# Four-axis table-top SCARA robot arm

**Who needs it**
- Builders of assembly and test machines, to place small parts, dispense and load stations.
- It stands inside their guarding among feeders, so no moving cable or hose may run outside the arm.

**Performance**
- Reach 450 mm, vertical stroke 200 mm, payload up to 8 kg
- Travel: shoulder ±152°, elbow ±147.5°, tool ±360°
- Top speed: 575°/s, 670°/s, 2,350 mm/s vertical, 2,800°/s tool
- Continuous: 85, 65 and 7 N m at shoulder, elbow and tool; 150 N vertical
- Repeatability ±0.02 mm

**Fit**
- Four M10 bolts on a 150 mm square
- Foot and connectors within 210 × 300 mm; height at most 800 mm; mass at most 40 kg
- Tool end at least 260 mm above the table when raised
- Tool shaft end Ø20 h7, bored Ø14 throughout, 30 mm free
- Works with our separate controller: 200 V, 1,750 W of motors, one 16-pole power and one 37-pole signal connector
- Customer's lines from base to arm: 15-pin and 9-pin D-sub, Cat 5e, two 6 mm and two 4 mm air tubes

**Safety and surroundings**
- The tool must not drop when power fails; one person can free it by hand, with the controller on.
- The machine builder can restrict shoulder and elbow travel mechanically. ISO 10218-1 applies.
- Indoors, beside bare electronics: covers must not hold a static charge.

**Business**
- 1,500 a year
- Build cost at most €4,000, without controller
- We are a machining and assembly shop. Mould tools must open straight, without slides. Sheet steel is stocked in 2 and 4 mm only.

---

**What the numbers ask**

The worst swing is the arm stretched out with 8 kg on the tool. The payload gives 8 × 0.45² = 1.6 kg m² about the shoulder. An outer arm of about 14 kg, taken at 0.3 m, adds 1.3, and I allow 1.2 for the motor's rotor seen through its gear. With 250 N m of peak torque that is about 60 rad/s², so the shoulder reaches 575°/s in under 0.2 s. This is an estimate, but it sets the class of drive.

I split the reach into 200 and 250 mm. Folded to 147.5°, the tool axis then stands 135 mm from the shoulder axis, clear of a column whose front is 80 mm in radius.

**Getting the lines through two joints**

Cables can't run outside. One way is to coil them round each reducer. The shoulder reducer's flange is Ø147, so a coil of a 20 mm bundle starts at Ø187 before any wall, and then hides the foot bolts from a wrench. The other way is straight up the axis, which needs a hollow reducer and a hollow motor. I take that.

Each joint is a 50:1 strain wave reducer with a Ø29 bore and a frameless motor coaxial with it. A Ø27 stainless tube lines the spinning bore and leaves the bundle 24 mm at its rounded mouths. It is pressed into an acetal flange on the inner arm, and its far end turns in an acetal guide on the motor.

The elbow motor could sit in the inner arm, to lighten the outer one. But motor and reducer together are about 105 mm tall against an arm 61 mm high, and would hang into the space over the trays. So the outer arm lies on top and carries the motor, shaft down.

**Shoulder and elbow torque**

The cost aim settles one motor kit for both joints: one housing, one shaft, one encoder.

- Shoulder: 2.4 N m × 50 × 0.72 = 86 N m against 85. The drive limits peak current to 12.2 A, which is 250 N m; the size 32 reducer bears 281.
- Elbow: held to 600 W, 3.2 A × 0.57 N m/A × 50 × 0.72 = 66 N m against 65. Its peak is limited to 127 N m, exactly what the size 25 reducer bears. A gear better than 72 % would pass more, so that limit must be set from measured torque.

Gravity doesn't turn a vertical axis, so neither joint has a brake.

The stators are bonded into 6061 housings and the rotors onto C45 shafts. At the elbow the motor bolts to the casting, so the reducer's seat is milled first and is the datum for the motor's. The motor bearing slides against a wave spring, which takes up 0.8 mm either way.

**Lift and roll on one shaft**

A screw beside a plain shaft needs a carriage and a second guide in a narrow nose. A ball screw spline does both jobs on one Ø20 shaft, with one nut to lift and one to turn. Nuts and buffers span 149 mm. With 208 mm of travel from buffer to buffer, two 12 mm collars and the 30 mm tool end, the shaft is 411 mm long.

Both axes use the same 200 W motor, 0.64 N m, and the same brake.

- Lift: 32 to 54 teeth and a 40 mm lead give 0.64 × 1.69 × 2π / 0.04 × 0.9 = 153 N. Full speed takes 5,950 of the motor's 6,000 rpm.
- Roll: 7 N m needs at least 11.4:1. In one 3 mm pitch belt from 18 teeth, the large pulley would be about 196 mm across, in a nose 99 mm wide. Two belts over a countershaft, 18:94 and 18:40, fit and give 0.64 × 11.6 × 0.96 = 7.1 N m. The second belt runs under the arm.

At peak the belts pull 125, 223 and 660 N and bear 180, 300 and 700 N. The last, 21 N m at the tool over a radius of 31.8 mm, has only 6 % in hand.

The payload and shaft weigh about 85 N, which is 0.32 N m at the lift motor. The spring-applied brake holds 1 N m. A button on the arm releases both brakes on the controller's 24 V.

**Castings, covers and sheet**

Base and both arms are A356, gravity die cast, milled and painted. At 1,500 a year the dies are shared over enough pieces, and a sand core gives the inner arm a closed box that milling from solid can't. The base is round in front and flat-sided behind, with a rear hatch for wiring. Its flat sides cover the rear foot bolts, so a scoop over each lets a wrench in.

Covers are moulded ABS, nickel plated. Folded steel would conduct too, but the curved sides and the collar round the shaft would need welding. Their side walls lean so that a plain two-part mould opens. The large cover is screwed from below into bonded aluminium lugs, which need no slides.

The sheet parts are 2 mm, the motor plates 4 mm. The brake plates are ground to 3.6 mm, because the brake disc rubs on them. Turned spacers with spigots centre each brake on its motor.

Chromed steel rings clamp both reducers. The shoulder's also carries the stop bolts. A urethane bumper under the inner arm meets them at 153.7°, and the elbow's meets its own at 148.7°, both past the working travel. Spare threads restrict the shoulder to 120.7, 90.7, 60.7 or 30.7° a side and the elbow to 137.7 or 126.7°.

**Harness**

The bundle is clipped on the connector plate, in the inner arm and behind the elbow, and twists between the clips. I estimate 427 mm of free length for the shoulder's 152°, or 356° a metre; the cables are rated for 360. An overrun that squeezes the bumper flat, at 157°, goes just past that. The estimate leaves 1 % in hand, so the free length must be measured, and increased to cover the overrun too. Behind the elbow it parts to both sides of the motor and is tied to a sheet bracket. Every line ends in something that passes the tubes, so the harness is made on the bench and threaded from the base. A signal board shares out the serial lines and 5 V, and a gyro board reports the arm's rate of turn for damping.

**Assembly and service**

The shoulder motor is built on its reducer, lowered into the base and clamped by the top ring. The inner arm is bolted on through its window, then the tube goes in. The outer arm is built up with its drives; the lift nut's flange is tightened last, with the shaft run through its stroke. Then the arm is lowered on and bolted from below, and its tube goes in. The harness, covers and connector plate follow. Belts are tensioned on slots. The user panel lifts 50 mm on its lines' slack, and unplugs so that the cover comes off.

**Check against the brief**

- Reach 450 mm and travel: met. Stroke 200 mm: met in front and at the sides; close behind the shoulder the folded arm holds the tool over the base, which cuts the stroke short. Does the buyer need a station there?
- Continuous torque and force: 86, 66 and 7.1 N m and 153 N on paper. Margins are 1 to 2 %, so the gear efficiencies, and the motors' heat in their closed housings, are to be tested. Going up, the shaft's own weight takes about 6 N and leaves 147 N, so 150 N upward is just missed. Is 147 N enough for the buyer? A 400 W lift motor would go past the controller's 1,750 W. A 150 N thrust also puts 150 × 0.04 / 2π = 0.95 N m on the roll drive, so full thrust and full tool torque aren't always to be had together. Does the buyer need both at once?
- Payload 8 kg: the lift drive and brake carry it; full-speed cycling is to be tested.
- Speeds: to be tested. At 670°/s the elbow motor turns at 5,580 rpm and generates about 190 V on a 200 V supply, so little torque is left there: the drive must weaken the field or the winding must change, which is still to be worked out. Full lift and full roll together, in one sense, would need 6,740 rpm of the lift motor; the controller must slow one of them.
- Repeatability: to be tested. It is 9 seconds of arc at full reach, which is why I accept the price of strain wave gears.
- Foot and connectors 185 × 261 mm of 210 × 300: met. Height 714 mm of 800 with the shaft raised against its buffer: met. Mass 33 kg of 40: met.
- Tool end 299 mm above the table when raised, against 260: met. Bolt pattern (four Ø11 holes on 150 mm), shaft end (Ø20 h7, bore 14, 30 mm free), controller connectors (16 and 37 poles) and customer's lines: met. No moving cable or hose of the robot's own outside the arm: met. The customer's, from the user panel on to the tool, would move in the open. Is that allowed?
- Tool held without power: met, by a factor of three, as long as all three belts are whole: the lift brake stops the screw nut, and the roll brake keeps the shaft from screwing itself down through it. A torn belt would drop it, so the manual must have the tool lowered or propped before anyone reaches under it. It must also set the hours after which belts are changed, and these are still to be worked out. Release by hand: met while the controller supplies 24 V. A loaded tool sinks once the button is pressed, so the manual must have it held first.
- Restricted travel: met for a slow overrun, where 250 N m over 70 mm puts 3.6 kN on a bolt that shears at about 28 (M10, class 8.8); missed at full speed: 4.1 kg m² at 10 rad/s is 205 J, which the bumper's 4 mm turn into 51 kN, too much for an M10 bolt. The elbow's stop bolts lie under the outer arm, which must come off before they can be moved. ISO 10218-1: missed with these stops, the rest to be tested. The bumpers cushion a slow overrun; a full-speed crash can shear the bolt off, and the arm then swings on into the space it was to keep out of. Stops and buffers must be made to hold at full speed and load, the elbow's within a wrench's reach with the arm on; longer buffers may need a longer bundle.
- Static: to be tested. The large cover's lugs sit in adhesive, so it relies on the earthed user panel that lies on its plating.
- Cost: not costed; it must be, against the €4,000, before release. The shared motors, die castings, plain moulds and flat sheet serve it.

**Still to do**

The model that follows has none of this yet. All four items hold up its release.

1. Set the belts' hours from their load and life, and write them into the manual.
2. Size the stops and crash them at full speed.
3. Put the questions above to the buyer.
4. Settle the elbow motor's voltage and peak current, the bundle's length and the cost.

design.py (build123d, millimetres) builds the pieces and their assembly, and ends with product, the parts list, where each made piece names the folder of its shop programs. Its other words: bodies: what moves as one, the first standing still; joins: how the copies of a body hold; joints: a tree, each at 0 in the pose drawn; flexible: thin and springy; stops: copies that meet at the end of a range; couples: gears, screws, belts and cables; cables: drawn only; order: each copy with the way it comes from, and how far; show: about six seconds of the product at work; stands: false if it is held, hung or bolted down; mounted: what a wall, door or bench holds; in_place: wound, tied or threaded where it sits; carries: the load of its use; yearly: how many are made in a year; spec: the ratings, loads, sizes and flows of such a product; drives: what moves each axis; tools: tool points with their payload; unit: two parts of one bought reducer or screw. Part 1 of 5:

FILE: design.py
"""Four-axis table-top SCARA robot: 450 mm reach, 200 mm stroke, 8 kg, harness inside.

Each link has its own frame: x along the link from its joint, z the height above the table.
"""
import functools
import math
from collections import namedtuple

from build123d import *


# ---------------------------------------------------------------- axes
ARM1_L, ARM2_L, STROKE = 200, 250, 200
OVERTRAVEL = 4  # from each end of the stroke to its buffer
J1_LIMIT, J2_LIMIT, J4_LIMIT = 152, 147.5, 360
FRONT = -90  # the base looks along -y
J1_POSE, J2_POSE, J4_POSE = -79.5, 116, -26.5

# ---------------------------------------------------------------- fastenings
PITCH = {3: 0.5, 4: 0.7, 5: 0.8, 6: 1, 8: 1.25, 10: 1.5, 12: 1.75}
TAP_DRILL = {3: 2.5, 4: 3.3, 5: 4.2, 6: 5, 8: 6.8, 10: 8.5, 12: 10.2}
CLEAR = {3: 3.4, 4: 4.5, 5: 5.5, 6: 6.6, 10: 11}
RUN_OUT = 4  # pitches of drilled hole under a blind thread
REAM_OVER, DOWEL_PRESS, RING_PRESS = 1, 0.02, 0.02  # drilled hole under a reamed one; interference of dowels and bearing rings
RING_GLUE = 0.02  # play of a bearing ring that is set in retaining compound
LEAD_IN = 0.5  # chamfer on seats, spigots and shaft ends
SLIP = 0.04  # play of a pilot, taken off the shaft
SHEET, PLATE = 2, 4  # the two steel thicknesses
CLINCH = {3: (4.2, 6.3, 1.5), 4: (5.4, 7.9, 2), 5: (6.4, 8.7, 2)}  # self-clinching nuts: hole, body, height
NUTS, SNUG_M3, WIDE_M4 = {3: (5.5, 2.4), 4: (7, 3.2)}, 3.2, 4.8  # ISO 4032: flats, height; ISO 273: a fine and a coarse hole
WASHER_T, LOCK_WASHER_T, END_WASHER_T, TERMINAL_L, TERMINAL_BARREL = 0.8, 0.9, 1.5, 17, 2.8
# Every screw and set screw of the joints and belt drives is set in thread locker; the earth screws have lock washers.

# ---------------------------------------------------------------- base
FOOT_W, FOOT_H = 185, 24
FOOT_DRAFT = 1.5  # the tops of foot and column fall away from the die's parting
DATUM_W, DATUM_Y = 87, -92  # machined pad at the front of the foot
BOLT_SQUARE, BOLT_SEAT = 150, 20.5  # four M10 to the table
SEAT_X, SEAT_D, SEAT_H = 104, 80, 6  # the bolt seats are arcs, milled in from the sides
RELIEF_D, RELIEF_H, TIE_SQUARE = 125, 2, 48  # the foot stands on its rim; tooling holes in the floor
FOOT_DOWELS, FOOT_DOWEL_D, FOOT_DOWEL_DEPTH = [(-75, -45), (75, -45)], 6, 10
COLUMN_R, COLUMN_TOP_R, COLUMN_H, COLUMN_BLEND = 80, 79.2, 283, 2
BASE_REAR, BASE_FLOOR, BASE_ROOM_R, BASE_CEILING = 128, 14, 69, 272
BASE_DECK, BASE_FRAME = 262, 13  # underside of the reducer's seat, depth of the rear frame
HATCH_W, HATCH_Z = 116, (28, 254)
SCOOP_X, SCOOP_H, SCOOP_BLEND = 55, 105, 4  # room for a torque wrench on the rear bolts
RING_D, RING_Z, RING_TOP, SHROUD_D, SHROUD_TOP = 157, 287, 302, 120, 312
BASE_TOP = RING_Z - 0.2  # the ring clamps the reducer's flange, clear of the casting
RING_BORE, RING_CBORE, RING_CBORE_DEPTH = 100, 9.5, 6
STOP_R1, STOP_ANGLES1 = 70, (168, 135, 105, 75, 45)  # J1 stop bolts, M10: at the end of travel, and the threads that they move to for a smaller range
PAN_W, PAN_Z, PAN_DEPTH, PAN_GAP, BEND_R = 156, (3, 277), 16.5, 0.5, 2  # connector plate
PAN_SCREWS = [(x, z) for x in (-64, 64) for z in (45, 141, 237)]
# The plate goes over a rim of the base; spacers under its screws let it squeeze the foam by a third
GASKET_T, GASKET_SQUEEZED, RIM_PLAY, RIM_R = 6, 4, 1, 3
PAN_FACE = BASE_REAR + PAN_GAP + PAN_DEPTH
RIM_FACE = PAN_FACE - SHEET - GASKET_SQUEEZED
RIM_SIZE = (PAN_W - 2 * (SHEET + RIM_PLAY), PAN_Z[1] - PAN_Z[0] - 2 * (SHEET + RIM_PLAY))

# ---------------------------------------------------------------- strain wave joints
Reducer = namedtuple("Reducer", "flange flange_t pcd screw body depth out_z out_d out_pcd pilot flange_ring out_ring")
SHOULDER = Reducer(147, 11, 132, 5, 115, 32.5, 25, 97, 72, 56, 118, 84)
ELBOW = Reducer(115, 9, 102, 4, 90, 27.5, 21, 76, 57, 44, 92, 66)
RATIO, REDUCER_SCREWS, REDUCER_THREAD = 50, 12, 10
CORD, GROOVE_W, GROOVE_DEPTH = 1.5, 2.2, 1.2  # O-rings
PILOT_H, DOWEL_D, DOWEL_L, DOWEL_ANGLE = 2.5, 4, 10, 15
DIAMOND_D, DIAMOND_H, DIAMOND_LAND, DIAMOND_W = 3.98, 4, 0.8, 2.8  # head of the pins that clock a piece about its spigot or its round dowel
INPUT_D, INPUT_PCD, INPUT_H, CABLE_BORE = 42, 35.5, 9, 29
J1_SEAT, J2_SEAT = RING_Z - SHOULDER.flange_t, 394
J1_OUT, J2_OUT = J1_SEAT + SHOULDER.out_z, J2_SEAT - ELBOW.out_z
# joint motor, heights from its flange
MOTOR_PILOT, MOTOR_PILOT_H, MOTOR_FLANGE, MOTOR_FLANGE_T, MOTOR_PCD = 90, 3, 112, 7, 102
MOTOR_D, MOTOR_L, MOTOR_ROOM, MOTOR_ROOM_Z, MOTOR_LIP = 94, 60, 83, 47, 53
STATOR_D, STATOR_BORE, STATOR_SEAT, STACK = 85, 63, 39, 23
WINDING_D, END_WINDING = 77, 5  # the end windings keep 3 mm of air to the housing
ROTOR_BORE, AIR_GAP, MAGNET_OVER = 51, 0.6, 2
SHAFT_Z, SHAFT_WEB, SHAFT_BORE, SHAFT_COLLAR, SHAFT_SHOULDER, SHAFT_END = 5, 4, 41.5, 55, 49, 79
B6809, BEARING_Z, BALL_ROW = (45, 58, 7), 48, 1.8
# The bearing's outer ring slides in the housing, against a wave spring that takes up 0.8 either way.
SPRING_D, SPRING_BORE, SPRING_T, SPRING_H, SPRING_FREE, SPRING_WAVES = 57.6, 52, 0.6, 2, 4.4, 3
SPRING_Z = BEARING_Z + B6809[2]
LEAD_R, LEAD_HOLE, BUSH_BORE = 37.5, 8, 4.8  # the bush grips the 5 mm lead
PLUG_W, PLUG_L, PLUG_SEAT, PLUG_EARS, PLUG_BARB = 11.5, 32, 4, 15, 0.6  # the motor's plug snaps into a window of the tube guide
ENCODER_D, ENCODER_H, ENCODER_PCD, ENCODER_EAR, ENCODER_HUB, ENCODER_GAP = 64, 13.6, 74, 2, 50, 1
J1_MOTOR_TURN = 60  # brings the J1 motor's plug and its encoder's to the hatch's side
J1_MOTOR_Z, J2_MOTOR_Z = J1_SEAT - SHOULDER.depth + MOTOR_PILOT_H, J2_SEAT + ELBOW.depth - MOTOR_PILOT_H
# A tube lines each spinning bore. Its flange is screwed into arm 1, a guide on the motor takes its far end, and both have a rounded mouth that hides the steel edge.
TUBE_D, TUBE_WALL, TUBE_L, MOUTH_D, MOUTH_R = 27, 1, 148, 24, 3
TUBE_FLANGE, TUBE_FLANGE_T, TUBE_PCD, TUBE_HOLE, TUBE_SPIGOT, TUBE_STOP, TUBE_PRESS = 46, 3, 39, 31, 11, 2, 0.1
GUIDE_PCD, GUIDE_ARM, GUIDE_T, GUIDE_HUB, GUIDE_RIM, GUIDE_DEPTH, GUIDE_POSTS, MOULDED_PLAY = 83, 9, 3, 32, 38, 10.5, (20, 30), 0.25
GUIDE_TAB = (12, 47.5)  # half width and reach of the tab with the plug's window
ELBOW_RING_D, ELBOW_RING_H, ELBOW_RING_RIM, ELBOW_RING_WEB, ELBOW_CBORE = 112, 7.3, 2, 3, 7.6

# ---------------------------------------------------------------- arm 1
ARM1_W, ARM1_BOTTOM, ARM1_TOP, ARM1_END, ARM1_EDGE, ARM1_DRAFT = 116, 316, 377, 57, 5, 1
ARM1_MID = (ARM1_BOTTOM + ARM1_TOP) / 2
ARM1_SIDE, ARM1_WALL = 7, 7
ARM1_PAD_X, ARM1_PAD_Z = 122, 362.5  # thick roof at the elbow
NECK_D, CUP_D, OUTPUT_WEB = 93, 83, 9
ELBOW_RECESS, ELBOW_SPOT = 92, 70
WINDOW = [(0, 43), (35, 30)]  # circles (x, r) round which the access window runs
CAP_R, CAP_FLANGE, CAP_BLEND, CAP_SCREW_Y, CAP_SCREW_Z, CAP_THREAD = 93, 4, 5.5, 50, 20.5, 8
LID_X, LID_W, LID_H, LID_CORNER, LID_EDGE, LID_SEAT = (-53, 71), 108, 9, 45, 7, 3.5
LID_SCREWS = [(x, y) for x in (-21, 39) for y in (-46, 46)]
SKIN = 2.5  # wall of caps and joint plates
BLANKING_SCREWS = [(74, -26), (74, 26)]  # close two spare threads under the arm
Bumper = namedtuple("Bumper", "x height stud")
SHOULDER_BUMPER, ELBOW_BUMPER, BUMPER_D, SPOT = Bumper(73, 13, 16), Bumper(75.5, 7.5, 10), 20, 1
BUMPER_CORE, BUMPER_FLANGE, BUMPER_FLANGE_T, BUMPER_BOSS = 12, 18, 1.5, 26  # the core is one piece with its M12 stud, under 4 mm of urethane
STOP_R2, STOP_ANGLES2 = 70, (161, 150, 139)  # J2 stop bolts, M8, likewise; flush plugs close the spare threads
J2_SOLID = 152.5  # the elbow's angle with the bumper squeezed flat
HARNESS_Z, CLIP_X = 346, 48
CLIP_D, CLIP_W, CLIP_T, CLIP_LINER, CLIP_SCREW = 20, 12, 0.8, 1.5, 18  # rubber-lined P-clip
CLIP_AXIS, CLIP_LEGS = CLIP_D / 2 + CLIP_LINER + CLIP_T, 2 * CLIP_T

# ---------------------------------------------------------------- arm 2
TAIL_X, TAIL_R, NOSE_X, NOSE_R, FLANK_R = -27, 83, 255, 49.5, 1050  # outline at the seam
ARM2_BOTTOM, ARM2_RAISED, SEAM, ARM2_FLOOR = 384.5, 391.5, 445, 397
ARM2_SIDE = [(ARM2_BOTTOM, 4), (415, 1.3), (SEAM, 0)]  # height, inset
ARM2_ROOM = [(ARM2_FLOOR, 8.5), (SEAM, 5.5)]
RAMP_X, STOP_CHANNEL_R, STOP_CHANNEL_W = (36, 45), 87, 136
SCOOP_AT, SCOOP_R, FOLD_PLAY = (157, 79), 50, 1.5  # clears the J1 plate when the elbow is folded
BUMPER_PAD = 386
COVER_SCREWS, NOTCH_W, NOTCH_TOP = [(-44, 73.5), (208.5, 54.5)], 11, 440
CAST_DRAFT, CAST_FILLET = 2, 2  # inside the castings
J2_BOSS_D, PAD_Z = 118, 404
NOSE_FLOOR, NOSE_FLOOR_X = 402, (134, 144)  # the floor rises over the spline belt
PAD_TOP, HOLDER_PAD, HOLDER_SPOT, HOLDER_BOSS_D, NUT_BOSS_D, NUT_BOSS_X = 414, 412.5, 78, 72, 84, 236  # bosses on that floor; the spline nut's runs out into the sides
BELT_POCKET, BELT_POCKET_Z, NUT_SEAT, NUT_CBORE = (21, 35), 396, 403.5, 73  # milled under that floor: radii round the spline belt's pulleys
DRIVE_X, DRIVE_Y, DRIVE_POST_Z, POST_D = 93, 33, 464, 12  # J3 and J4 motors
DRIVE_SLOTS, SLIDE = [(-42, 23), (41, 20), (41, -5)], 2.5  # from the motor's axis, y outward
NUT_POSTS, NUT_PLATE_Z, NUT_PLATE_T, NUT_PLATE_R = [(-14, -39), (40.5, 0), (-14, 39)], 470, 8, 38
NUT_DOWELS, DOWEL_POST_D = [(-4, -38), (-4, 38)], 10  # a dowel and a diamond pin put the screw nut on the spline nut's axis
GYRO_X, GYRO_HOLES, GYRO_SIZE, GYRO_BOSS_Z, GYRO_POST = 172, (30, 102), (40, 112), 424, 40
BRACKET_SCREWS = [(-84, -18), (-84, 18)]
BRACKET_W, BRACKET_X, BRACKET_CLIP_Z = 60, (-92, -68, -20), 500  # toe, upright and end
PILLAR_AT, PILLAR_L = (-41.5, 0), 45  # props the bracket on the J2 motor
BRACKET_TOP = J2_MOTOR_Z + MOTOR_L + PILLAR_L + SHEET
SIGNAL_X, SIGNAL_HOLES, SIGNAL_SIZE, SIGNAL_POST, BOARD_T = -42, (32, 48), (42, 58), 8, 1.6
POST_THREAD, SHORT_THREAD = 10, 7
BRIDGE_X, BRIDGE_Y, BRIDGE_SEAT, BRIDGE_RIB, BRIDGE_SPOT = (-20, 28), 66, 414, 12, 12  # four pillars on ribs carry the connector bracket
BRIDGE_PILLARS, BRIDGE_PILLAR_L = [(x, side * BRIDGE_Y) for side in (-1, 1) for x in BRIDGE_X], 25
# The connector bracket straddles the J2 motor: two feet, two legs, and a deck that reaches out under the user panel
FOOT_Z, TOE_Y, LEG_Y, DECK_Z, DECK_NOTCH = BRIDGE_SEAT + BRIDGE_PILLAR_L, 72, 51.5, 554, 22
LEG_REAR, HEEL_X, DECK_X, LEG_FRONT, LEG_STEPS = -46, -28, 8, 38, (447, 508)
DECK_NECK, DECK_HEAD_X, DECK_HEAD, BRIDGE_R = 16, (72, 96), 46, 3  # half widths of the neck and the head
FLANK_Z, RISER_X, LEAD_Y = 465, 18, 33  # half the harness runs along each leg and rises at its front; the signal board's leads cross the deck
# in-line plugs on the deck: the 15-core and 9-core lines, and the lamp and the release button
USER_PLUG, USER_PLUG_AT, LEAD_PLUG, LEAD_PLUG_X = (22, 15, 9), (84, 33), (16, 7, 6), 54
TIE_W, TIE_T, TIE_HEAD, TIE_SLOT, TIE_SLOT_R = 2.5, 1, (4.6, 4.6, 3.6), (2, 4), 0.5  # cable ties, each through two slots
GYRO_CLIP = (3, 6, 1, 7, 3.2)  # holds the gyro's lead: bore, width, wall, reach to its screw, hole

# cover
BAND_TOP, BAND_BLEND, COVER_WALL, COVER_EDGE, COLLAR_BLEND = 457.5, 1.2, 3, 3.5, 2
COVER_SIDE = [(450, 1.9, 1.9), (500, 3.8, 3.8), (540, 7.3, 7.3), (580, 11.5, 12.3), (625, 16.5, 20.5)]  # height, inset at sides and tail
ROOF_Z, SLOPE, SLOPE_END = 618.5, 19, (184, 561)
SLOPE_START = SLOPE_END[0] - (ROOF_Z - SLOPE_END[1]) / math.tan(math.radians(SLOPE))
ROOF = [(-120, 615, 0), (-50, ROOF_Z, 300), (SLOPE_START, ROOF_Z, 80), (*SLOPE_END, 20), (246, 511, 190), (315, 490.5, 0)]  # x, z, blend
COLLAR_D, COLLAR_TOP, COLLAR_DRAFT, COLLAR_HOLE = 68, 536, 3.5, 42
GUARD_Z, GUARD_WALL = 500, 1.3  # sleeve in the collar that keeps fingers and grease off the belts
LUG_SIZE, LUG_FACING, LUG_RIB, GLUE_LINE = (8, 16, 9), (103, 78), 2, 0.05  # tapped blocks, bonded between two ribs inside the rim
INSERT_D, INSERT_L = 5, 4
LAMP_X, LAMP_THREAD, LAMP_PAD, LAMP_PAD_Z = -9.5, 22, 36, (ROOF_Z - 3.5, ROOF_Z + 1)
PANEL_X, PANEL_SIZE, PANEL_OPENING, PANEL_FRAME = 111, (122, 92), (100, 72), 1.5
PANEL_Z = SLOPE_END[1] + (SLOPE_END[0] - PANEL_X) * math.tan(math.radians(SLOPE))
PANEL_SCREWS = [(x, y) for x in (-55.5, 0, 55.5) for y in (-41, 41)]
USER_POSTS = [(x, y) for x in (-44, 44) for y in (-31.5, 31.5)]
BUTTON_AT, BUTTON_THREAD = (44, -17), 12
# what each end of the user lines carries: x, y on the user panel and x, z on the connector plate
DSUB = {9: (25, 17, 19.3), 15: (33.3, 25.3, 27.5), 37: (63.5, 55.5, 57.7)}  # IEC 60807-3: between the jack screws, widths of the front and rear shells
DSUB_REAR_H, DSUB_PLAY = 10.7, (1.2, 0.7)  # the rear shell's height, and its play in the window
DSUB_AT, DSUB_PAN = {15: (-35, -2), 9: (-14, -10)}, {37: (0, 205), 15: (-30, 180), 9: (20, 180)}
LAN_AT, LAN_PAN, LAN_SCREWS, LAN_BODY, LAN_SEAL, LAN_FLANGE = (42, 10), (44, 150), 24, 16, 1, 2
LAN_DEPTH, RJ45, RJ45_IN, RJ45_BOOT = 28, (8, 11.7, 21), 13, 8  # a straight coupler; the plug of IEC 60603-7, how far it goes in, and its boot
AIR = {6: (12, 14, 17), 4: (10, 12, 12)}  # tube: thread, hexagon, height of the barrel
AirLine = namedtuple("AirLine", "tube panel turn pan")
AIR_LINES = [AirLine(6, (15, 23), 0, (-44, 150)), AirLine(6, (18, -2), -40, (-22, 150)), AirLine(4, (3, -21), 15, (0, 150)), AirLine(4, (22, -24), 35, (20, 150))]
AIR_ELBOW = 13
POWER_PAN, POWER_BODY, POWER_SCREWS, POWER_FLANGE = (0, 234), (71, 23), (86, 17.5), (96, 29.5, 4)  # size 16 A of DIN EN 175301-801
PAN_CLIP, PAN_CLIP_POST = (CLIP_SCREW, 75), 20
# an earth point of its own on each piece of metal that a hand can touch
EARTH_PANEL, EARTH_BASE, EARTH_ARM1, EARTH_ARM1_Z, EARTH_STUD = (-14, 28), (44, 0), (46, -20), 330, 10
EARTH_PAN = [(-42, 112), (-42, 96)]  # for the wire from the power socket, and for the wire to the base
EARTH_ARM2 = [(-76, 38), (-60, 50)]  # for the wire from the base, and for the wire to the user panel
EARTH_MOTOR = 60  # degrees round each joint motor's end, for the earth core of its cable

# nose cover, x from the quill
NOSE_FLANGE = [(39, -18), (35, -37), (-20, -43), (-66, -34), (-84, -26.5), (-157, -22)]
NOSE_CASE = [(38, -18), (18, -38), (-20, -38), (-72, -26), (-114, -7)]
NOSE_SCREWS = [(x, side * y) for x, y in ((28, 29), (-69, 28.5), (-150, 16)) for side in (-1, 1)]
NOSE_FLANGE_Z, NOSE_CASE_Z, NOSE_NECK_Z, NOSE_NECK_D, NOSE_HOLE, NOSE_WALL, NOSE_SEAT = 379.5, 362, 345, 50, 39, 2, 3
NOSE_RAMP = [(-114, 375), (-84, NOSE_CASE_Z)]
NOSE_RIB_X, NOSE_RIB_Z, NOSE_RIB_R = 38.7, 367, 2.2  # runs down the front and fades into the draft

# ---------------------------------------------------------------- quill and its drives
QUILL_D, QUILL_BORE, QUILL_Z, QUILL_L, LEAD, TOOL_END = 20, 14, 299, 411, 40, 30
RIDGE, SPLINE_ROOT, BALL_R = 2.3, 8.2, 1.5
TOOL_FLAT, TOOL_FLAT_L, TOOL_FLAT_DEPTH, TOOL_CONE_D = 20, 10, 1, 4  # for the tool's set screws: a flat, in degrees from a ridge, and a 90 degree cone square to it
STOP_COLLAR_D, STOP_COLLAR_H, COLLAR_SCREWS, COLLAR_TURNS = 37, 12, (0, -90), (90, -46)
COLLAR_RECESS, COLLAR_RECESS_H = 29, 3  # each collar backs on a circlip that lies sunk in it
CIRCLIP_T, CIRCLIP_GROOVE, CIRCLIP_GROOVE_W, CIRCLIP_BACK, CIRCLIP_LUG, CIRCLIP_GAP = 1.2, 19, 1.3, 2.6, 4, 3.6  # DIN 471, 20 x 1.2
BUFFER_BORE, BUFFER_H = QUILL_D + 1, 8  # urethane rings on the nuts' ends, on which the collars land
NUT_RING, NUT_RING_H, NUT_FLANGE, NUT_FLANGE_T, NUT_PCD = 56, 21, 72, 6, 64
NUT_D, NUT_NOSE, NUT_FACE_PCD = 44, 30, 38
SPLINE_NUT_Z, SCREW_NUT_Z = (353, 392.5, 422.5), (429, 461.5, 486)  # nose, pulley face, top
# Land and back count from the cords. A pulley's groove is a round, sunk under its rim, that opens into the tips' radii. Flank is half a belt tooth.
Tooth = namedtuple("Tooth", "pitch land back groove sink tip flank")
GT_3 = Tooth(3, 0.38, 0.9, 1.8, 0.28, 0.28, ((0.25, 1.14), (0.72, 0.78), (0.88, 0.15), (1.1, 0)))
GT_5 = Tooth(5, 0.57, 1.3, 2.9, 0.52, 0.5, ((0.33, 1.93), (1.15, 1.38), (1.42, 0.28), (1.8, 0)))
Belt = namedtuple("Belt", "form teeth width small large z")
# At the motors' peak the belts pull 125, 223 and 660 N; they bear 180, 300 and 700 N, each with over six teeth in mesh.
LIFT_BELT, ROLL_BELT, SPLINE_BELT = Belt(GT_3, 150, 9, 32, 54, 456.5), Belt(GT_3, 125, 15, 18, 94, 442), Belt(GT_5, 56, 25, 18, 40, 379.5)
PULLEY_HUB, PULLEY_FLANGE, PULLEY_PLAY, PULLEY_WEB, PULLEY_CBORE = 7.5, 1.2, 1.3, 6, 6
HUB_WALL, HUB_SCREWS = 4, (0, 90)  # the motor pulleys' set screws, in degrees from the flat
SERVO_W, SERVO_FLANGE, SERVO_L, SERVO_CAP, SERVO_PILOT, SERVO_PCD, SERVO_SHAFT = 60, 7, 62, 18, 50, 70, 10
SERVO_HOLE = SERVO_PCD / 2 / math.sqrt(2)
SPACERS, SPACER_L = [(-SERVO_HOLE, -SERVO_HOLE), (-SERVO_HOLE, SERVO_HOLE), (SERVO_HOLE, SERVO_HOLE)], 32
SPACER_AF, SPACER_SPIGOT, SPACER_SPIGOT_L, SPACER_THREAD, SPIGOT_PLAY = 10, 6, 2.5, 11, 0.02  # spigots in reamed holes centre the brake on the motor
BRAKE_PLATE_T, BRAKE_TOP = 3.6, DRIVE_POST_Z - SPACER_L  # ground from plate
SERVO_Z, BRAKE_Z = DRIVE_POST_Z + PLATE, BRAKE_TOP - BRAKE_PLATE_T
BRAKE_D, BRAKE_L, BRAKE_PCD, BRAKE_BORE, BRAKE_HUB, BRAKE_CBORE = 56, 29, 48, 8, 14, 3
B6203, HOLDER_Z, SLEEVE_D, SLEEVE_L = (17, 40, 12), 396, 23, 12  # countershaft
COUNTER_BORE, COUNTER_PRESS, COUNTER_HUB_H, END_WASHER_D, END_RECESS_H = 14, 0.03, 2, 20, 2  # both its pulleys are pressed on, over a key
HOLDER_D, HOLDER_FLANGE, HOLDER_FLANGE_T, HOLDER_R, HOLDER_LIP, HOLDER_HOLE = 46, 70, 5, 29.5, 35, 50
HOLDER_H = 2 * B6203[2] + SLEEVE_L
FLAT, KEY_W, KEY_L, KEY_DEPTH, ACCESS_HOLE = 0.5, 5, 14, 3, 10  # DIN 6885 keys

UP, DOWN = (Align.CENTER, Align.CENTER, Align.MIN), (Align.CENTER, Align.CENTER, Align.MAX)
FLIP, SIDES = Rot(180, 0, 0), (-1, 1)
EAST, WEST, NORTH, SOUTH, RISE, FALL = (1, 0, 0), (-1, 0, 0), (0, 1, 0), (0, -1, 0), (0, 0, 1), (0, 0, -1)


# ================================================================ shared geometry
def tan(degrees):
    return math.tan(math.radians(degrees))


def polar(r, degrees):
    return r * math.cos(math.radians(degrees)), r * math.sin(math.radians(degrees))


def circle_of(pcd, count, start=0):
    return [polar(pcd / 2, start + 360 * k / count) for k in range(count)]


def grid(size, x=0):
    return [(x + i * size[0] / 2, j * size[1] / 2) for i in (-1, 1) for j in (-1, 1)]


def both_sides(points):
    return [(x, side * y) for side in (-1, 1) for x, y in points]


def mirrored(half):
    return half + [(x, -y) for x, y in reversed(half)]


def pitch_r(belt, teeth):
    return teeth * belt.form.pitch / (2 * math.pi)


def belt_span(belt):
    """The distance between the axes at which a belt is tight."""
    r1, r2, span = pitch_r(belt, belt.small), pitch_r(belt, belt.large), 100
    for _ in range(8):
        a = math.asin((r2 - r1) / span)
        span = (belt.teeth * belt.form.pitch - r1 * (math.pi - 2 * a) - r2 * (math.pi + 2 * a)) / (2 * math.cos(a))
    return span


COUNTER_X = ARM2_L - belt_span(SPLINE_BELT)
LIFT_X = ARM2_L - math.sqrt(belt_span(LIFT_BELT) ** 2 - DRIVE_Y**2)
ROLL_X = COUNTER_X - math.sqrt(belt_span(ROLL_BELT) ** 2 - DRIVE_Y**2)
DRIVE_POSTS = both_sides([(DRIVE_X + x, DRIVE_Y + y) for x, y in DRIVE_SLOTS])
HOLDER_SLOTS = circle_of(2 * HOLDER_R, 3, 60)
STOPS1 = [polar(STOP_R1, FRONT + side * angle) for angle in STOP_ANGLES1 for side in (-1, 1)]
STOPS2 = [(ARM1_L + x, y) for x, y in (polar(STOP_R2, side * angle) for angle in STOP_ANGLES2 for side in (-1, 1))]
ARM1_CLIP = (CLIP_X, CLIP_SCREW)
CAP_SCREWS = grid((2 * CAP_SCREW_Y, 2 * CAP_SCREW_Z))


def rounded(points, radius=0, plane=Plane.XY):
    """A polygon with round corners; a point's third number is its own radius."""
    with BuildSketch(plane) as outline:
        Polygon(*[p[:2] for p in points], align=None)
        for p in points:
            if r := p[2] if len(p) > 2 else radius:
                fillet(outline.vertices().sort_by_distance((*p[:2], 0))[0], r)
    face = outline.sketch.face()
    return face if face.normal_at().dot(plane.z_dir) > 0 else -face


def wrapped(circles, z=0):
    """The outline of a band laid counter-clockwise round circles (x, y, r)."""
    normals = []
    for (x0, y0, r0), (x1, y1, r1) in zip(circles, circles[1:] + circles[:1]):
        normals.append(math.degrees(math.atan2(y1 - y0, x1 - x0) - math.acos((r0 - r1) / math.hypot(x1 - x0, y1 - y0))))
    with BuildSketch(Plane.XY.offset(z)) as outline:
        with BuildLine():
            for k, (x, y, r) in enumerate(circles):
                arc = CenterArc((x, y), r, normals[k - 1], (normals[k] - normals[k - 1]) % 360)
                x1, y1, r1 = circles[(k + 1) % len(circles)]
                Line(arc @ 1, Vector(x1, y1) + polar(r1, normals[k]))
        make_face()
    return outline.sketch.face()


def turned(profile):
    """A body of revolution about z from (diameter, z) corners."""
    with BuildPart() as body:
        with BuildSketch(Plane.XZ):
            Polygon(*[(d / 2, z) for d, z in profile], align=None)
        revolve(axis=Axis.Z)
    return body.part


def boss(d, top, bottom, draft=CAST_DRAFT):
    """A drafted round, d across at top."""
    return turned([(0, top), (d, top), (d + 2 * abs(top - bottom) * tan(draft), bottom), (0, bottom)])


def rooted(d, top, floor, draft=CAST_DRAFT):
    """A drafted round that stands on a floor, with a fillet at its root."""
    root = d / 2 + (top - floor) * tan(draft)
    with BuildPart() as post:
        revolve(rounded([(0, top), (d / 2, top), (root, floor, CAST_FILLET), (root + CAST_FILLET, floor), (root + CAST_FILLET, floor - 1), (0, floor - 1)], plane=Plane.XZ), Axis.Z)
    return post.part


def seat(d, depth):
    """Cutter for a bore that goes down from z = 0, with its lead-in."""
    return turned([(0, 0), (d + 2 * LEAD_IN, 0), (d, -LEAD_IN), (d, -depth), (0, -depth)])


def drilled_depth(m, depth):
    return depth + RUN_OUT * PITCH[m]


def tapped(m, depth):
    """Cutter for a blind thread that goes down from z = 0."""
    bottom = drilled_depth(m, depth)
    return turned([(0, 0), (m, 0), (m, -depth), (TAP_DRILL[m], -depth), (TAP_DRILL[m], -bottom), (0, -bottom - TAP_DRILL[m] / 2 * tan(20))])


def ream_drill(d):
    return round(d - 0.2, 1)


def reamed(d, depth):
    """Cutter for a blind dowel hole that goes down from z = 0."""
    drill, bottom = ream_drill(d), depth + REAM_OVER
    return turned([(0, 0), (d, 0), (d, -depth), (drill, -depth), (drill, -bottom), (0, -bottom - drill / 2 * tan(20))])


def at(z, points, flip=False):
    """Places at a height; flipped, their z points down."""
    return [Pos(x, y, z) * (FLIP if flip else Location()) for x, y in points]


HERE = [Location()]


# ================================================================ base
def column_outline(r, z, rear):
    with BuildSketch(Plane.XY.offset(z)) as outline:
        with BuildLine():
            ThreePointArc((-r, 0), (0, -r), (r, 0))
            Polyline((r, 0), (r, rear), (-r, rear), (-r, 0))
        make_face()
    return outline.sketch.face()


def gable(z, draft, reach=200):
    """All that lies above two faces which fall away from the die's parting at x = 0."""
    with BuildPart() as roof:
        extrude(rounded([(-reach, z - reach * tan(draft)), (0, z), (reach, z - reach * tan(draft)), (reach, z + 50), (-reach, z + 50)], plane=Plane.XZ), reach, both=True)
    return roof.part


def bolt_scoop(grow=0):
    """The hollow over a rear bolt; grown, the wall behind it."""
    y = BOLT_SQUARE / 2
    with BuildPart() as scoop:
        sections = [(SCOOP_X - grow, 17 + grow / 2, SCOOP_H + grow / 2), (COLUMN_R + 4, 38 + 1.3 * grow, SCOOP_H + 18 + 1.3 * grow)]
        loft([rounded([(y - half, 0, 0), (y + half, 0, 0), (y + half, top, 8), (y - half, top, 8)], plane=Plane.YZ.offset(x)) for x, half, top in sections])
        fillet([e for e in scoop.edges().group_by(Axis.X)[0] if e.center().Z > 1], SCOOP_BLEND)
        mirror(about=Plane.YZ)
    return scoop.part


def base_outside(stock=0):
    """The base as the die shapes it, longer by stock on its machined faces."""
    rear, half = RIM_FACE + stock, FOOT_W / 2
    with BuildPart() as foot:
        side = [(DATUM_W / 2 - 1.5 * stock, DATUM_Y - stock, 0), (DATUM_W / 2 + 3, DATUM_Y + 2, 0), (half, DATUM_Y + 4, 12), (half, BASE_REAR - 16, 10), (half - 4 - (rear - BASE_REAR) / 4, rear, 0)]
        extrude(rounded(side + [(-x, y, r) for x, y, r in reversed(side)], plane=Plane.XY.offset(-stock)), FOOT_H + stock + 1)
        add(gable(FOOT_H, FOOT_DRAFT), mode=Mode.SUBTRACT)
        fillet([e for e in foot.edges() if e.bounding_box().min.Z > FOOT_H / 2 and e.bounding_box().max.Y < rear + 1 and abs(e.center().X) > half / 2 + 5 and e.center().Y < rear - 1], 1.5)
    with BuildPart() as base:
        loft([column_outline(COLUMN_R, BASE_FLOOR, rear), column_outline(COLUMN_TOP_R, COLUMN_H + 1, rear)])
        add(gable(COLUMN_H, FOOT_DRAFT), mode=Mode.SUBTRACT)
        fillet([e for e in base.edges() if e.bounding_box().min.Z > COLUMN_H - 5 and abs(e.center().X) > 1 and e.center().Y < rear - 1], 5)
        with Locations((0, 0, BASE_DECK)):
            Cylinder(RING_D / 2, BASE_TOP + stock - BASE_DECK, align=UP)
        add(bolt_scoop(), mode=Mode.SUBTRACT)
        fillet([e for e in base.edges(Select.NEW) if e.center().Z > FOOT_H], SCOOP_BLEND)
        add(foot.part)
        fillet([e for e in base.edges(Select.NEW) if e.bounding_box().min.Z > FOOT_H - 3 and e.center().Y < rear - 1], COLUMN_BLEND)
    return base.part


def base_room(reach=1):
    """The sand core: the hollow, and the rear hatch out to reach behind the base."""
    with BuildPart() as room:
        extrude(column_outline(BASE_ROOM_R, BASE_FLOOR, RIM_FACE - BASE_FRAME), BASE_CEILING - BASE_FLOOR)
        fillet(room.edges().group_by(Axis.Z)[0] + room.edges().group_by(Axis.Z)[-1], 4)
        with Locations((0, 0, BASE_DECK)):
            Cone(COLUMN_R, COLUMN_R + 12, 12, align=UP, mode=Mode.SUBTRACT)
        add(bolt_scoop(COLUMN_R - BASE_ROOM_R - 2), mode=Mode.SUBTRACT)
        with BuildSketch(Plane.XZ.offset(-RIM_FACE - reach)):
            with Locations((0, sum(HATCH_Z) / 2)):
                RectangleRounded(HATCH_W, HATCH_Z[1] - HATCH_Z[0], 10)
        extrude(amount=reach + BASE_FRAME + 1)
    return room.part


def foot_relief(reach=1):
    return boss(RELIEF_D, RELIEF_H, -reach, 15)


def rim_outline():
    with BuildSketch(Plane.XZ.offset(-RIM_FACE)) as outline:
        with Locations((0, sum(PAN_Z) / 2)):
            RectangleRounded(*RIM_SIZE, RIM_R)
    return outline.sketch.face()


def make_base():
    with BuildPart() as base:
        add(base_outside())
        split(bisect_by=Plane.XZ.offset(-BASE_REAR))
        extrude(rim_outline(), RIM_FACE - BASE_REAR + BASE_FRAME, dir=(0, -1, 0))
        add(base_room(), mode=Mode.SUBTRACT)
        with Locations((0, 0, BASE_TOP)):
            add(seat(SHOULDER.flange + 0.6, BASE_TOP - J1_SEAT), mode=Mode.SUBTRACT)
        with Locations((0, 0, J1_SEAT)):
            add(seat(SHOULDER.body, J1_SEAT - BASE_DECK + 1), mode=Mode.SUBTRACT)
        with Locations(*at(J1_SEAT, circle_of(SHOULDER.pcd, REDUCER_SCREWS))):
            Hole(SHOULDER.screw / 2, J1_SEAT - BASE_DECK + 1)
        with Locations(*at(BOLT_SEAT, grid((2 * SEAT_X, BOLT_SQUARE)))):
            Cylinder(SEAT_D / 2, SEAT_H, align=UP, mode=Mode.SUBTRACT)
        add(foot_relief(), mode=Mode.SUBTRACT)
        with Locations(*at(BASE_FLOOR, grid((TIE_SQUARE, TIE_SQUARE)))):
            Hole(CLEAR[6] / 2, BASE_FLOOR)
        with Locations((*EARTH_BASE, BASE_FLOOR)):
            Hole(4 / 2, BASE_FLOOR)
        with Locations(*at(0, grid((BOLT_SQUARE, BOLT_SQUARE)))):
            Cylinder(CLEAR[10] / 2, BOLT_SEAT, align=UP, mode=Mode.SUBTRACT)
        with Locations(*at(0, FOOT_DOWELS, flip=True)):
            add(reamed(FOOT_DOWEL_D, FOOT_DOWEL_DEPTH), mode=Mode.SUBTRACT)
        with Locations(*[Pos(x, RIM_FACE, z) * Rot(-90, 0, 0) for x, z in PAN_SCREWS]):
            Hole(4 / 2, BASE_FRAME + 1)
    return base.part


RING_H, SHROUD_H, RING_PILOT_H = RING_TOP - RING_Z, SHROUD_TOP - RING_Z, SHOULDER.out_z - SHOULDER.flange_t + LEAD_IN
RING_OUTSIDE = [(SHROUD_D - 1, SHROUD_H), (SHROUD_D, SHROUD_H - 0.5), (SHROUD_D, RING_H), (RING_D - 1, RING_H), (RING_D, RING_H - 0.5), (RING_D, 0.5), (RING_D - 1, 0)]
RING_INSIDE = [(SHOULDER.body + 1, 0), (SHOULDER.body, 0.5), (SHOULDER.body, RING_PILOT_H), (RING_BORE, RING_PILOT_H), (RING_BORE, SHROUD_H)]


def make_top_ring():
    with BuildPart() as ring:
        add(turned(RING_OUTSIDE + RING_INSIDE))
        with Locations(*at(RING_H, circle_of(SHOULDER.pcd, REDUCER_SCREWS))):
            CounterBoreHole(CLEAR[5] / 2, RING_CBORE / 2, RING_CBORE_DEPTH)
        with Locations(*at(RING_H, STOPS1)):
            Hole(10 / 2)
    return ring.part


def dsub_cutout(pins):
    """Widths and heights of the window that a D-sub's rear shell passes, and of the slot across it for the jack screws."""
    return [(DSUB[pins][2] + DSUB_PLAY[0], DSUB_REAR_H + DSUB_PLAY[1]), (DSUB[pins][0] + CLEAR[3], CLEAR[3])]


def jack_screws(pins):
    return [(-DSUB[pins][0] / 2, 0), (DSUB[pins][0] / 2, 0)]


LAN_HOLES = [(0, -LAN_SCREWS / 2), (0, LAN_SCREWS / 2)]
# holes of the two connector sheets: cut and drilled rounds (x, y, d), and windows (x, y, along x, along y)
PAN_ROUNDS = [(*p, CLEAR[4]) for p in PAN_SCREWS] + [(*air.pan, AIR[air.tube][0] + 0.3) for air in AIR_LINES] + [(*PAN_CLIP, CLEAR[5])]
PAN_DRILLED = ([(LAN_PAN[0], LAN_PAN[1] + side * LAN_SCREWS / 2, SNUG_M3) for side in (-1, 1)]
               + [(POWER_PAN[0] + x, POWER_PAN[1] + z, CLINCH[3][0]) for x, z in grid(POWER_SCREWS)] + [(x, z, 4) for x, z in EARTH_PAN])
PAN_WINDOWS = [(*p, *size) for n, p in DSUB_PAN.items() for size in dsub_cutout(n)] + [(*LAN_PAN, LAN_BODY + 0.5, LAN_BODY + 0.5), (*POWER_PAN, POWER_BODY[0] + 1, POWER_BODY[1] + 1)]
PANEL_ROUNDS = [(*p, CLEAR[4]) for p in PANEL_SCREWS] + [(*air.panel, AIR[air.tube][0] + 0.3) for air in AIR_LINES] + [(*BUTTON_AT, BUTTON_THREAD + 0.3)]
PANEL_DRILLED = ([(LAN_AT[0], LAN_AT[1] + side * LAN_SCREWS / 2, SNUG_M3) for side in (-1, 1)]
                 + [(*p, CLINCH[4][0]) for p in USER_POSTS] + [(*EARTH_PANEL, 4)])
PANEL_WINDOWS = [(*p, *size[::-1]) for n, p in DSUB_AT.items() for size in dsub_cutout(n)] + [(*LAN_AT, LAN_BODY + 0.5, LAN_BODY + 0.5)]
WINDOW_R = 1


def sheet_holes(rounds, windows):
    with BuildSketch() as holes:
        for x, y, d in rounds:
            with Locations((x, y)):
                Circle(d / 2)
        for x, y, w, h in windows:
            with Locations((x, y)):
                RectangleRounded(w, h, WINDOW_R)
    return holes.sketch


def channel(a, b, depth, plane):
    """A U of sheet from a to b, its back on top at 0 and its legs depth long."""
    r = BEND_R + SHEET
    return rounded([(a, -depth, 0), (a + SHEET, -depth, 0), (a + SHEET, -SHEET, BEND_R), (b - SHEET, -SHEET, BEND_R), (b - SHEET, -depth, 0), (b, -depth, 0), (b, 0, r), (a, 0, r)], plane=plane)


PAN_RELIEF = BEND_R + SHEET + 1  # the flanges end this far from the corners


def make_connector_plate():
    """A shallow pan; its outer face lies on z = 0 and y is the height on the base."""
    with BuildPart() as pan:
        extrude(channel(-PAN_W / 2, PAN_W / 2, PAN_DEPTH, Plane.XZ.offset(-PAN_Z[1] + PAN_RELIEF)), PAN_Z[1] - PAN_Z[0] - 2 * PAN_RELIEF)
        extrude(channel(*PAN_Z, PAN_DEPTH, Plane.YZ), PAN_W / 2 - PAN_RELIEF, both=True)
        extrude(sheet_holes(PAN_ROUNDS + PAN_DRILLED, PAN_WINDOWS), -SHEET, mode=Mode.SUBTRACT)
    return pan.part


GASKET_SIZE, GASKET_OPENING, GASKET_HOLE, GASKET_R = (RIM_SIZE[0] - 2, RIM_SIZE[1] - 2), (HATCH_W - 8, HATCH_Z[1] - HATCH_Z[0] + 2), 7, 3


def make_gasket():
    # closed-cell EPDM sponge, drawn at its free thickness
    with BuildPart() as gasket:
        with BuildSketch():
            with Locations((0, sum(PAN_Z) / 2)):
                RectangleRounded(*GASKET_SIZE, GASKET_R)
                RectangleRounded(*GASKET_OPENING, GASKET_R, mode=Mode.SUBTRACT)
            with Locations(*PAN_SCREWS):
                Circle(GASKET_HOLE / 2, mode=Mode.SUBTRACT)
        extrude(amount=GASKET_T)
    return gasket.part


# ================================================================ joint motor and reducers
HOUSING_OUTSIDE = [(MOTOR_D - 2, MOTOR_L), (MOTOR_D, MOTOR_L - 1), (MOTOR_D, MOTOR_FLANGE_T), (MOTOR_FLANGE - 1, MOTOR_FLANGE_T), (MOTOR_FLANGE, MOTOR_FLANGE_T - 0.5), (MOTOR_FLANGE, 0.5), (MOTOR_FLANGE - 1, 0)]
HOUSING_INSIDE = [(MOTOR_PILOT + 1, 0), (MOTOR_PILOT, 0.5), (MOTOR_PILOT, MOTOR_PILOT_H + 1), (STATOR_D + 1, MOTOR_PILOT_H + 1), (STATOR_D, MOTOR_PILOT_H + 1.5), (STATOR_D, STATOR_SEAT),
                  (MOTOR_ROOM, STATOR_SEAT), (MOTOR_ROOM, MOTOR_ROOM_Z), (B6809[1] + 1, MOTOR_ROOM_Z), (B6809[1], MOTOR_ROOM_Z + 0.5), (B6809[1], SPRING_Z + SPRING_H),
                  (MOTOR_LIP, SPRING_Z + SPRING_H), (MOTOR_LIP, MOTOR_L)]
MOTOR_SCREWS, ENCODER_SCREWS, INPUT_SCREWS, ENCODER_THREAD = circle_of(MOTOR_PCD, 6, 15), circle_of(ENCODER_PCD, 3, 30 + 120), circle_of(INPUT_PCD, 6), 6
LEAD_AT, EARTH_MOTOR_AT = polar(LEAD_R, 90), polar(GUIDE_PCD / 2, EARTH_MOTOR)
TUBE_SCREWS, GUIDE_SCREWS = circle_of(TUBE_PCD, 3), circle_of(GUIDE_PCD, 3)


def make_motor_housing():
    with BuildPart() as housing:
        add(turned(HOUSING_OUTSIDE + HOUSING_INSIDE))
        with Locations(*at(MOTOR_FLANGE_T, MOTOR_SCREWS)):
            Hole(CLEAR[4] / 2, MOTOR_FLANGE_T)
        with Locations(*at(MOTOR_L, ENCODER_SCREWS)):
            add(tapped(3, ENCODER_THREAD), mode=Mode.SUBTRACT)
        with Locations(*at(MOTOR_L, [PILLAR_AT, EARTH_MOTOR_AT, *GUIDE_SCREWS])):
            add(tapped(4, SHORT_THREAD), mode=Mode.SUBTRACT)
        with Locations((*LEAD_AT, MOTOR_L)):
            Hole(LEAD_HOLE / 2, MOTOR_L - MOTOR_ROOM_Z)
    return housing.part


ROTOR_SEAT, ROTOR_END, HUB_SEAT = ROTOR_BORE - SLIP, STATOR_SEAT + MAGNET_OVER, B6809[0] - SLIP
SHAFT_OUTSIDE = [(HUB_SEAT - 1, SHAFT_END), (HUB_SEAT, SHAFT_END - 0.5), (HUB_SEAT, BEARING_Z + B6809[2] + 0.5), (B6809[0] + RING_PRESS, BEARING_Z + B6809[2]), (B6809[0] + RING_PRESS, BEARING_Z), (SHAFT_SHOULDER, BEARING_Z),
                 (SHAFT_SHOULDER, ROTOR_END + 3), (SHAFT_COLLAR, ROTOR_END + 3), (SHAFT_COLLAR, ROTOR_END), (ROTOR_SEAT, ROTOR_END), (ROTOR_SEAT, SHAFT_Z + 0.5), (ROTOR_SEAT - 1, SHAFT_Z)]
SHAFT_INSIDE = [(INPUT_D + 1, SHAFT_Z), (INPUT_D, SHAFT_Z + 0.5), (INPUT_D, INPUT_H), (CABLE_BORE, INPUT_H), (CABLE_BORE, INPUT_H + SHAFT_WEB), (SHAFT_BORE, INPUT_H + SHAFT_WEB), (SHAFT_BORE, SHAFT_END)]


def make_rotor_shaft():
    with BuildPart() as shaft:
        add(turned(SHAFT_OUTSIDE + SHAFT_INSIDE))
        with Locations(*at(INPUT_H + SHAFT_WEB, INPUT_SCREWS)):
            Hole(CLEAR[3] / 2, SHAFT_WEB)
    return shaft.part


def make_tube(outer, bore, length):
    with BuildPart() as tube:
        Cylinder(outer / 2, length, align=UP)
        Hole(bore / 2)
    return tube.part


def make_cable_tube():
    return make_tube(TUBE_D, TUBE_D - 2 * TUBE_WALL, TUBE_L)


def mouth(depth):
    """Cutter for a bell mouth that opens on z = 0 and goes down."""
    r = MOUTH_D / 2
    with BuildPart() as cutter:
        revolve(rounded([(0, 1), (r + MOUTH_R + 0.2, 1), (r + MOUTH_R + 0.2, 0), (r + 0.1, 0, MOUTH_R), (r, -depth), (0, -depth)], plane=Plane.XZ), Axis.Z)
    return cutter.part


def tube_flange_outside():
    """The flange seats on z = 0, and the spigot looks toward the reducer."""
    with BuildPart() as flange:
        add(boss(TUBE_FLANGE, 0, -TUBE_FLANGE_T, 1))
        add(boss(TUBE_HOLE - 2 * MOULDED_PLAY, TUBE_SPIGOT, 0, 0.8))
    return flange.part


def tube_flange_room():
    with BuildPart() as room:
        with Locations(Pos(0, 0, -TUBE_FLANGE_T) * FLIP):
            add(mouth(TUBE_FLANGE_T + TUBE_STOP))
        with Locations(*TUBE_SCREWS):
            Cylinder(CLEAR[3] / 2, TUBE_FLANGE_T, align=DOWN)
    return room.part


def make_tube_flange():
    with BuildPart() as flange:
        add(tube_flange_outside())
        add(tube_flange_room(), mode=Mode.SUBTRACT)
        with Locations((0, 0, TUBE_SPIGOT)):
            add(seat(TUBE_D - TUBE_PRESS, TUBE_SPIGOT - TUBE_STOP), mode=Mode.SUBTRACT)
    return flange.part

def tube_guide_outside():
    """Three arms that lie on their posts at z = 0, a tab for the motor's plug, and a hub."""
    top = GUIDE_DEPTH + MOUTH_R + 0.5
    with BuildPart() as guide:
        with BuildSketch() as star:
            Circle(GUIDE_RIM / 2)
            with PolarLocations(GUIDE_PCD / 4, len(GUIDE_SCREWS)):
                SlotCenterToCenter(GUIDE_PCD / 2, GUIDE_ARM)
            fillet(star.vertices().filter_by(lambda v: v.center().length < GUIDE_HUB and abs(v.Y) > 1), GUIDE_ARM)
            (half, reach), (x, y) = GUIDE_TAB, GUIDE_SCREWS[1]
            add(rounded([(x / 4, y / 4, 0), (half, y / 4, 0), (half, reach), (-half, reach), (x, y, 0)], 3))
        extrude(amount=GUIDE_T, taper=1)
        add(rooted(GUIDE_HUB, top, GUIDE_T, 1))
        with Locations((0, 0, top)):
            add(mouth(top - GUIDE_DEPTH), mode=Mode.SUBTRACT)
    return guide.part


def tube_guide_room():
    bore = TUBE_D + MOULDED_PLAY
    with BuildPart() as room:
        add(turned([(0, GUIDE_DEPTH), (bore, GUIDE_DEPTH), (bore + 0.3, 1), (bore + 2.3, 0), (0, 0)]))
        with Locations(*GUIDE_SCREWS):
            Cylinder(CLEAR[4] / 2, GUIDE_T, align=UP)
        with BuildSketch():
            with Locations(LEAD_AT):
                Rectangle(PLUG_EARS + MOULDED_PLAY, PLUG_W + MOULDED_PLAY)
        extrude(amount=GUIDE_T)
    return room.part


def make_tube_guide():
    with BuildPart() as guide:
        add(tube_guide_outside())
        add(tube_guide_room(), mode=Mode.SUBTRACT)
    return guide.part


ELBOW_RING_OUTSIDE = [(ELBOW_RING_D - 0.6, ELBOW_RING_H), (ELBOW_RING_D, ELBOW_RING_H - 0.3), (ELBOW_RING_D, ELBOW_RING_RIM), (ELBOW.flange, ELBOW_RING_RIM), (ELBOW.flange, 0)]
ELBOW_RING_INSIDE = [(ELBOW.body + 1, 0), (ELBOW.body, 0.5), (ELBOW.body, ELBOW_RING_H)]


def make_elbow_ring():
    with BuildPart() as ring:
        add(turned(ELBOW_RING_OUTSIDE + ELBOW_RING_INSIDE))
        with Locations(*at(ELBOW_RING_H, circle_of(ELBOW.pcd, REDUCER_SCREWS))):
            CounterBoreHole(CLEAR[4] / 2, ELBOW_CBORE / 2, ELBOW_RING_H - ELBOW_RING_WEB)
    return ring.part


def groove(bore):
    """Cutter for the face groove of an O-ring, down from z = 0."""
    middle = bore + CORD
    return turned([(middle - GROOVE_W, 0), (middle + GROOVE_W, 0), (middle + GROOVE_W, -GROOVE_DEPTH), (middle - GROOVE_W, -GROOVE_DEPTH)])


def make_reducer_housing(size):
    """Circular spline and outer race. The flange seats on z = 0 and the output looks up."""
    body, face = size.body - SLIP, MOTOR_PILOT_H - size.depth
    foot = [(MOTOR_PILOT - SLIP - 1, -size.depth), (MOTOR_PILOT - SLIP, 0.5 - size.depth)]
    if size.body > MOTOR_PILOT:
        foot += [(MOTOR_PILOT - SLIP, face), (body - 1.6, face), (body, face + 0.8)]
    with BuildPart() as case:
        add(turned([(INPUT_D + 0.6, -size.depth), *foot, (body, 0), (size.flange, 0), (size.flange, size.flange_t), (body, size.flange_t), (body, size.out_z - 1.8), (body - 1.6, size.out_z - 1),
                    (size.out_d + 0.2, size.out_z - 1), (size.out_d + 0.2, 2), (INPUT_D + 0.6, 2)]))
        with Locations(*at(size.flange_t, circle_of(size.pcd, REDUCER_SCREWS))):
            Hole(CLEAR[size.screw] / 2, size.flange_t)
        with Locations(FLIP):
            add(groove(size.flange_ring), mode=Mode.SUBTRACT)
        if size.body > MOTOR_PILOT:
            with Locations(*at(face, [(x, -y) for x, y in MOTOR_SCREWS], flip=True)):
                Hole(4 / 2, REDUCER_THREAD + 1)
    return case.part


def make_reducer_output(size):
    """Flexspline and inner race."""
    with BuildPart() as output:
        add(turned([(CABLE_BORE + 6.6, 2.2), (size.out_d, 2.2), (size.out_d, size.out_z - 0.5), (size.out_d - 1, size.out_z), (CABLE_BORE + 6.6, size.out_z)]))
        with Locations((0, 0, size.out_z)):
            add(seat(size.pilot, PILOT_H + 0.5), mode=Mode.SUBTRACT)
            add(groove(size.out_ring), mode=Mode.SUBTRACT)
            with PolarLocations(size.out_pcd / 2, REDUCER_SCREWS):
                Hole(size.screw / 2, REDUCER_THREAD)
            with Locations(polar(size.out_pcd / 2, DOWEL_ANGLE)):
                Hole(DOWEL_D / 2, DOWEL_L / 2)
    return output.part


def make_wave_generator(size):
    end = MOTOR_PILOT_H - size.depth - INPUT_H
    with BuildPart() as shaft:
        add(turned([(CABLE_BORE, end), (INPUT_D - SLIP - 1, end), (INPUT_D - SLIP, end + 0.5), (INPUT_D - SLIP, 1.8), (CABLE_BORE + 6, 1.8), (CABLE_BORE + 6, size.out_z - 4), (CABLE_BORE, size.out_z - 4)]))
        with Locations(*at(end, INPUT_SCREWS, flip=True)):
            Hole(3 / 2, 8)
    return shaft.part


def make_stator():
    """Laminations, with the copper in their slots; z = 0 is the end that lies on the housing's shoulder."""
    with BuildPart() as stator:
        Cylinder((STATOR_D - SLIP) / 2, STACK, align=DOWN)
        Hole(STATOR_BORE / 2)
        with PolarLocations(STATOR_BORE / 2, 18):
            Box(2.4, 1.2, STACK, align=DOWN, mode=Mode.SUBTRACT)
    return stator.part


def make_windings():
    outer, inner = WINDING_D, STATOR_BORE + 2.6
    with BuildPart() as windings:
        with Locations(Location(), Pos(0, 0, -STACK) * FLIP):
            add(turned([(inner, 0), (outer, 0), (outer, END_WINDING - 1.5), (outer - 3, END_WINDING), (inner + 3, END_WINDING), (inner, END_WINDING - 1.5)]))
        with Locations((0, 0, END_WINDING), (0, 0, -STACK - END_WINDING)):
            with PolarLocations((outer + inner) / 4, 18):
                Box(10, 1, 1.5 * END_WINDING, mode=Mode.SUBTRACT)
    return windings.part


def make_magnet_rotor():
    with BuildPart() as rotor:
        with Locations((0, 0, -STACK / 2)):
            Cylinder(STATOR_BORE / 2 - AIR_GAP, STACK + 2 * MAGNET_OVER)
            Hole(ROTOR_BORE / 2)
            with PolarLocations(STATOR_BORE / 2 - AIR_GAP, 20):
                Box(6, 0.5, STACK + 2 * MAGNET_OVER, mode=Mode.SUBTRACT)
    return rotor.part


ENCODER_PLUG, ENCODER_SET_Z = Rot(0, 0, -30) * Pos(ENCODER_D / 2 + 4, 0, 7.5), SHAFT_END - MOTOR_L - 2.5


def make_encoder_case():
    with BuildPart() as case:
        Cylinder(ENCODER_D / 2, ENCODER_H, align=UP)
        chamfer(case.edges().sort_by(Axis.Z)[-1], 1)
        with BuildSketch():
            for x, y in ENCODER_SCREWS:
                SlotCenterPoint((0.9 * x, 0.9 * y), (x, y), 8)
        extrude(amount=ENCODER_EAR)
        with Locations(ENCODER_PLUG):  # its lead leaves outward, away from the hub
            Box(10, 12, 9)
        with Locations(*ENCODER_SCREWS):
            Hole(CLEAR[3] / 2)
        Hole(ENCODER_HUB / 2 + 0.2)
    return case.part


def make_encoder_hub():
    low, top = BEARING_Z + B6809[2] - MOTOR_L, SHAFT_END - MOTOR_L
    with BuildPart() as hub:
        add(turned([(B6809[0] + 0.6, low), (SHAFT_SHOULDER, low), (ENCODER_HUB, low + 1), (ENCODER_HUB, ENCODER_H + ENCODER_GAP), (ENCODER_HUB + 5, ENCODER_H + ENCODER_GAP), (ENCODER_HUB + 5, top), (B6809[0], top), (B6809[0], low + 0.6)]))
        with Locations(Pos(ENCODER_HUB / 2 + 2.5, 0, ENCODER_SET_Z) * Rot(0, 90, 0)):
            Hole(3 / 2, 7)
    return hub.part


def make_bearing_ring(size, outer):
    bore, outside, width = size
    third = (outside - bore) * 0.32
    a, b = (bore + third + 0.1, outside) if outer else (bore, bore + third)
    return turned([(a + 0.4, 0), (b - 0.4, 0), (b, 0.2), (b, width - 0.2), (b - 0.4, width), (a + 0.4, width), (a, width - 0.2), (a, 0.2)])


def make_motor_bearing(outer):
    with BuildPart() as ring:
        add(make_bearing_ring(B6809, outer))
        with Locations((0, 0, B6809[2] / 2)):
            Torus((B6809[0] + B6809[1]) / 4 - 1, BALL_ROW + 0.04 * outer, mode=Mode.SUBTRACT if outer else Mode.ADD)
    return ring.part


def make_wave_spring():
    """At its working height; SPRING_FREE high when free."""
    rise = (SPRING_H - SPRING_T) / 2
    rims = [Edge.make_spline([(*polar(d / 2, a), rise * (1 + math.cos(math.radians(SPRING_WAVES * a)))) for a in range(0, 360, 10)], periodic=True) for d in (SPRING_BORE, SPRING_D)]
    with BuildPart() as spring:
        extrude(Face.make_surface_from_curves(*rims), SPRING_T, dir=(0, 0, 1))
    return spring.part


def make_o_ring(bore):
    # drawn round, though its groove squeezes it by a fifth
    with BuildPart() as ring:
        Torus((bore + CORD) / 2, CORD / 2)
    return ring.part


# ================================================================ arm 1
ARM1_PARTING = ARM1_BOTTOM + ARM1_EDGE
SHOULDER_END, ELBOW_END = Pos(0, 0, ARM1_TOP), Pos(ARM1_L, 0, ARM1_BOTTOM) * Rot(0, 180, 0)  # the two windows, z outward


def arm1_outside(stock=0):
    lean = (ARM1_TOP - ARM1_PARTING) * tan(ARM1_DRAFT)
    side = [(ARM1_W / 2 + 0.5, ARM1_BOTTOM), (ARM1_W / 2 + 0.5 - lean, ARM1_TOP)]
    with BuildPart() as arm:
        extrude(rounded(side + [(-y, z) for y, z in reversed(side)], ARM1_EDGE, Plane.YZ.offset(-ARM1_END - stock)), ARM1_L + 2 * (ARM1_END + stock))
        add(boss(NECK_D, J1_OUT, ARM1_BOTTOM))
        fillet([e for e in arm.edges().filter_by(GeomType.CIRCLE) if e.radius > NECK_D / 2 + 0.1], 2)
    return arm.part


def window_outline():
    return wrapped([(x, 0, r) for x, r in WINDOW])
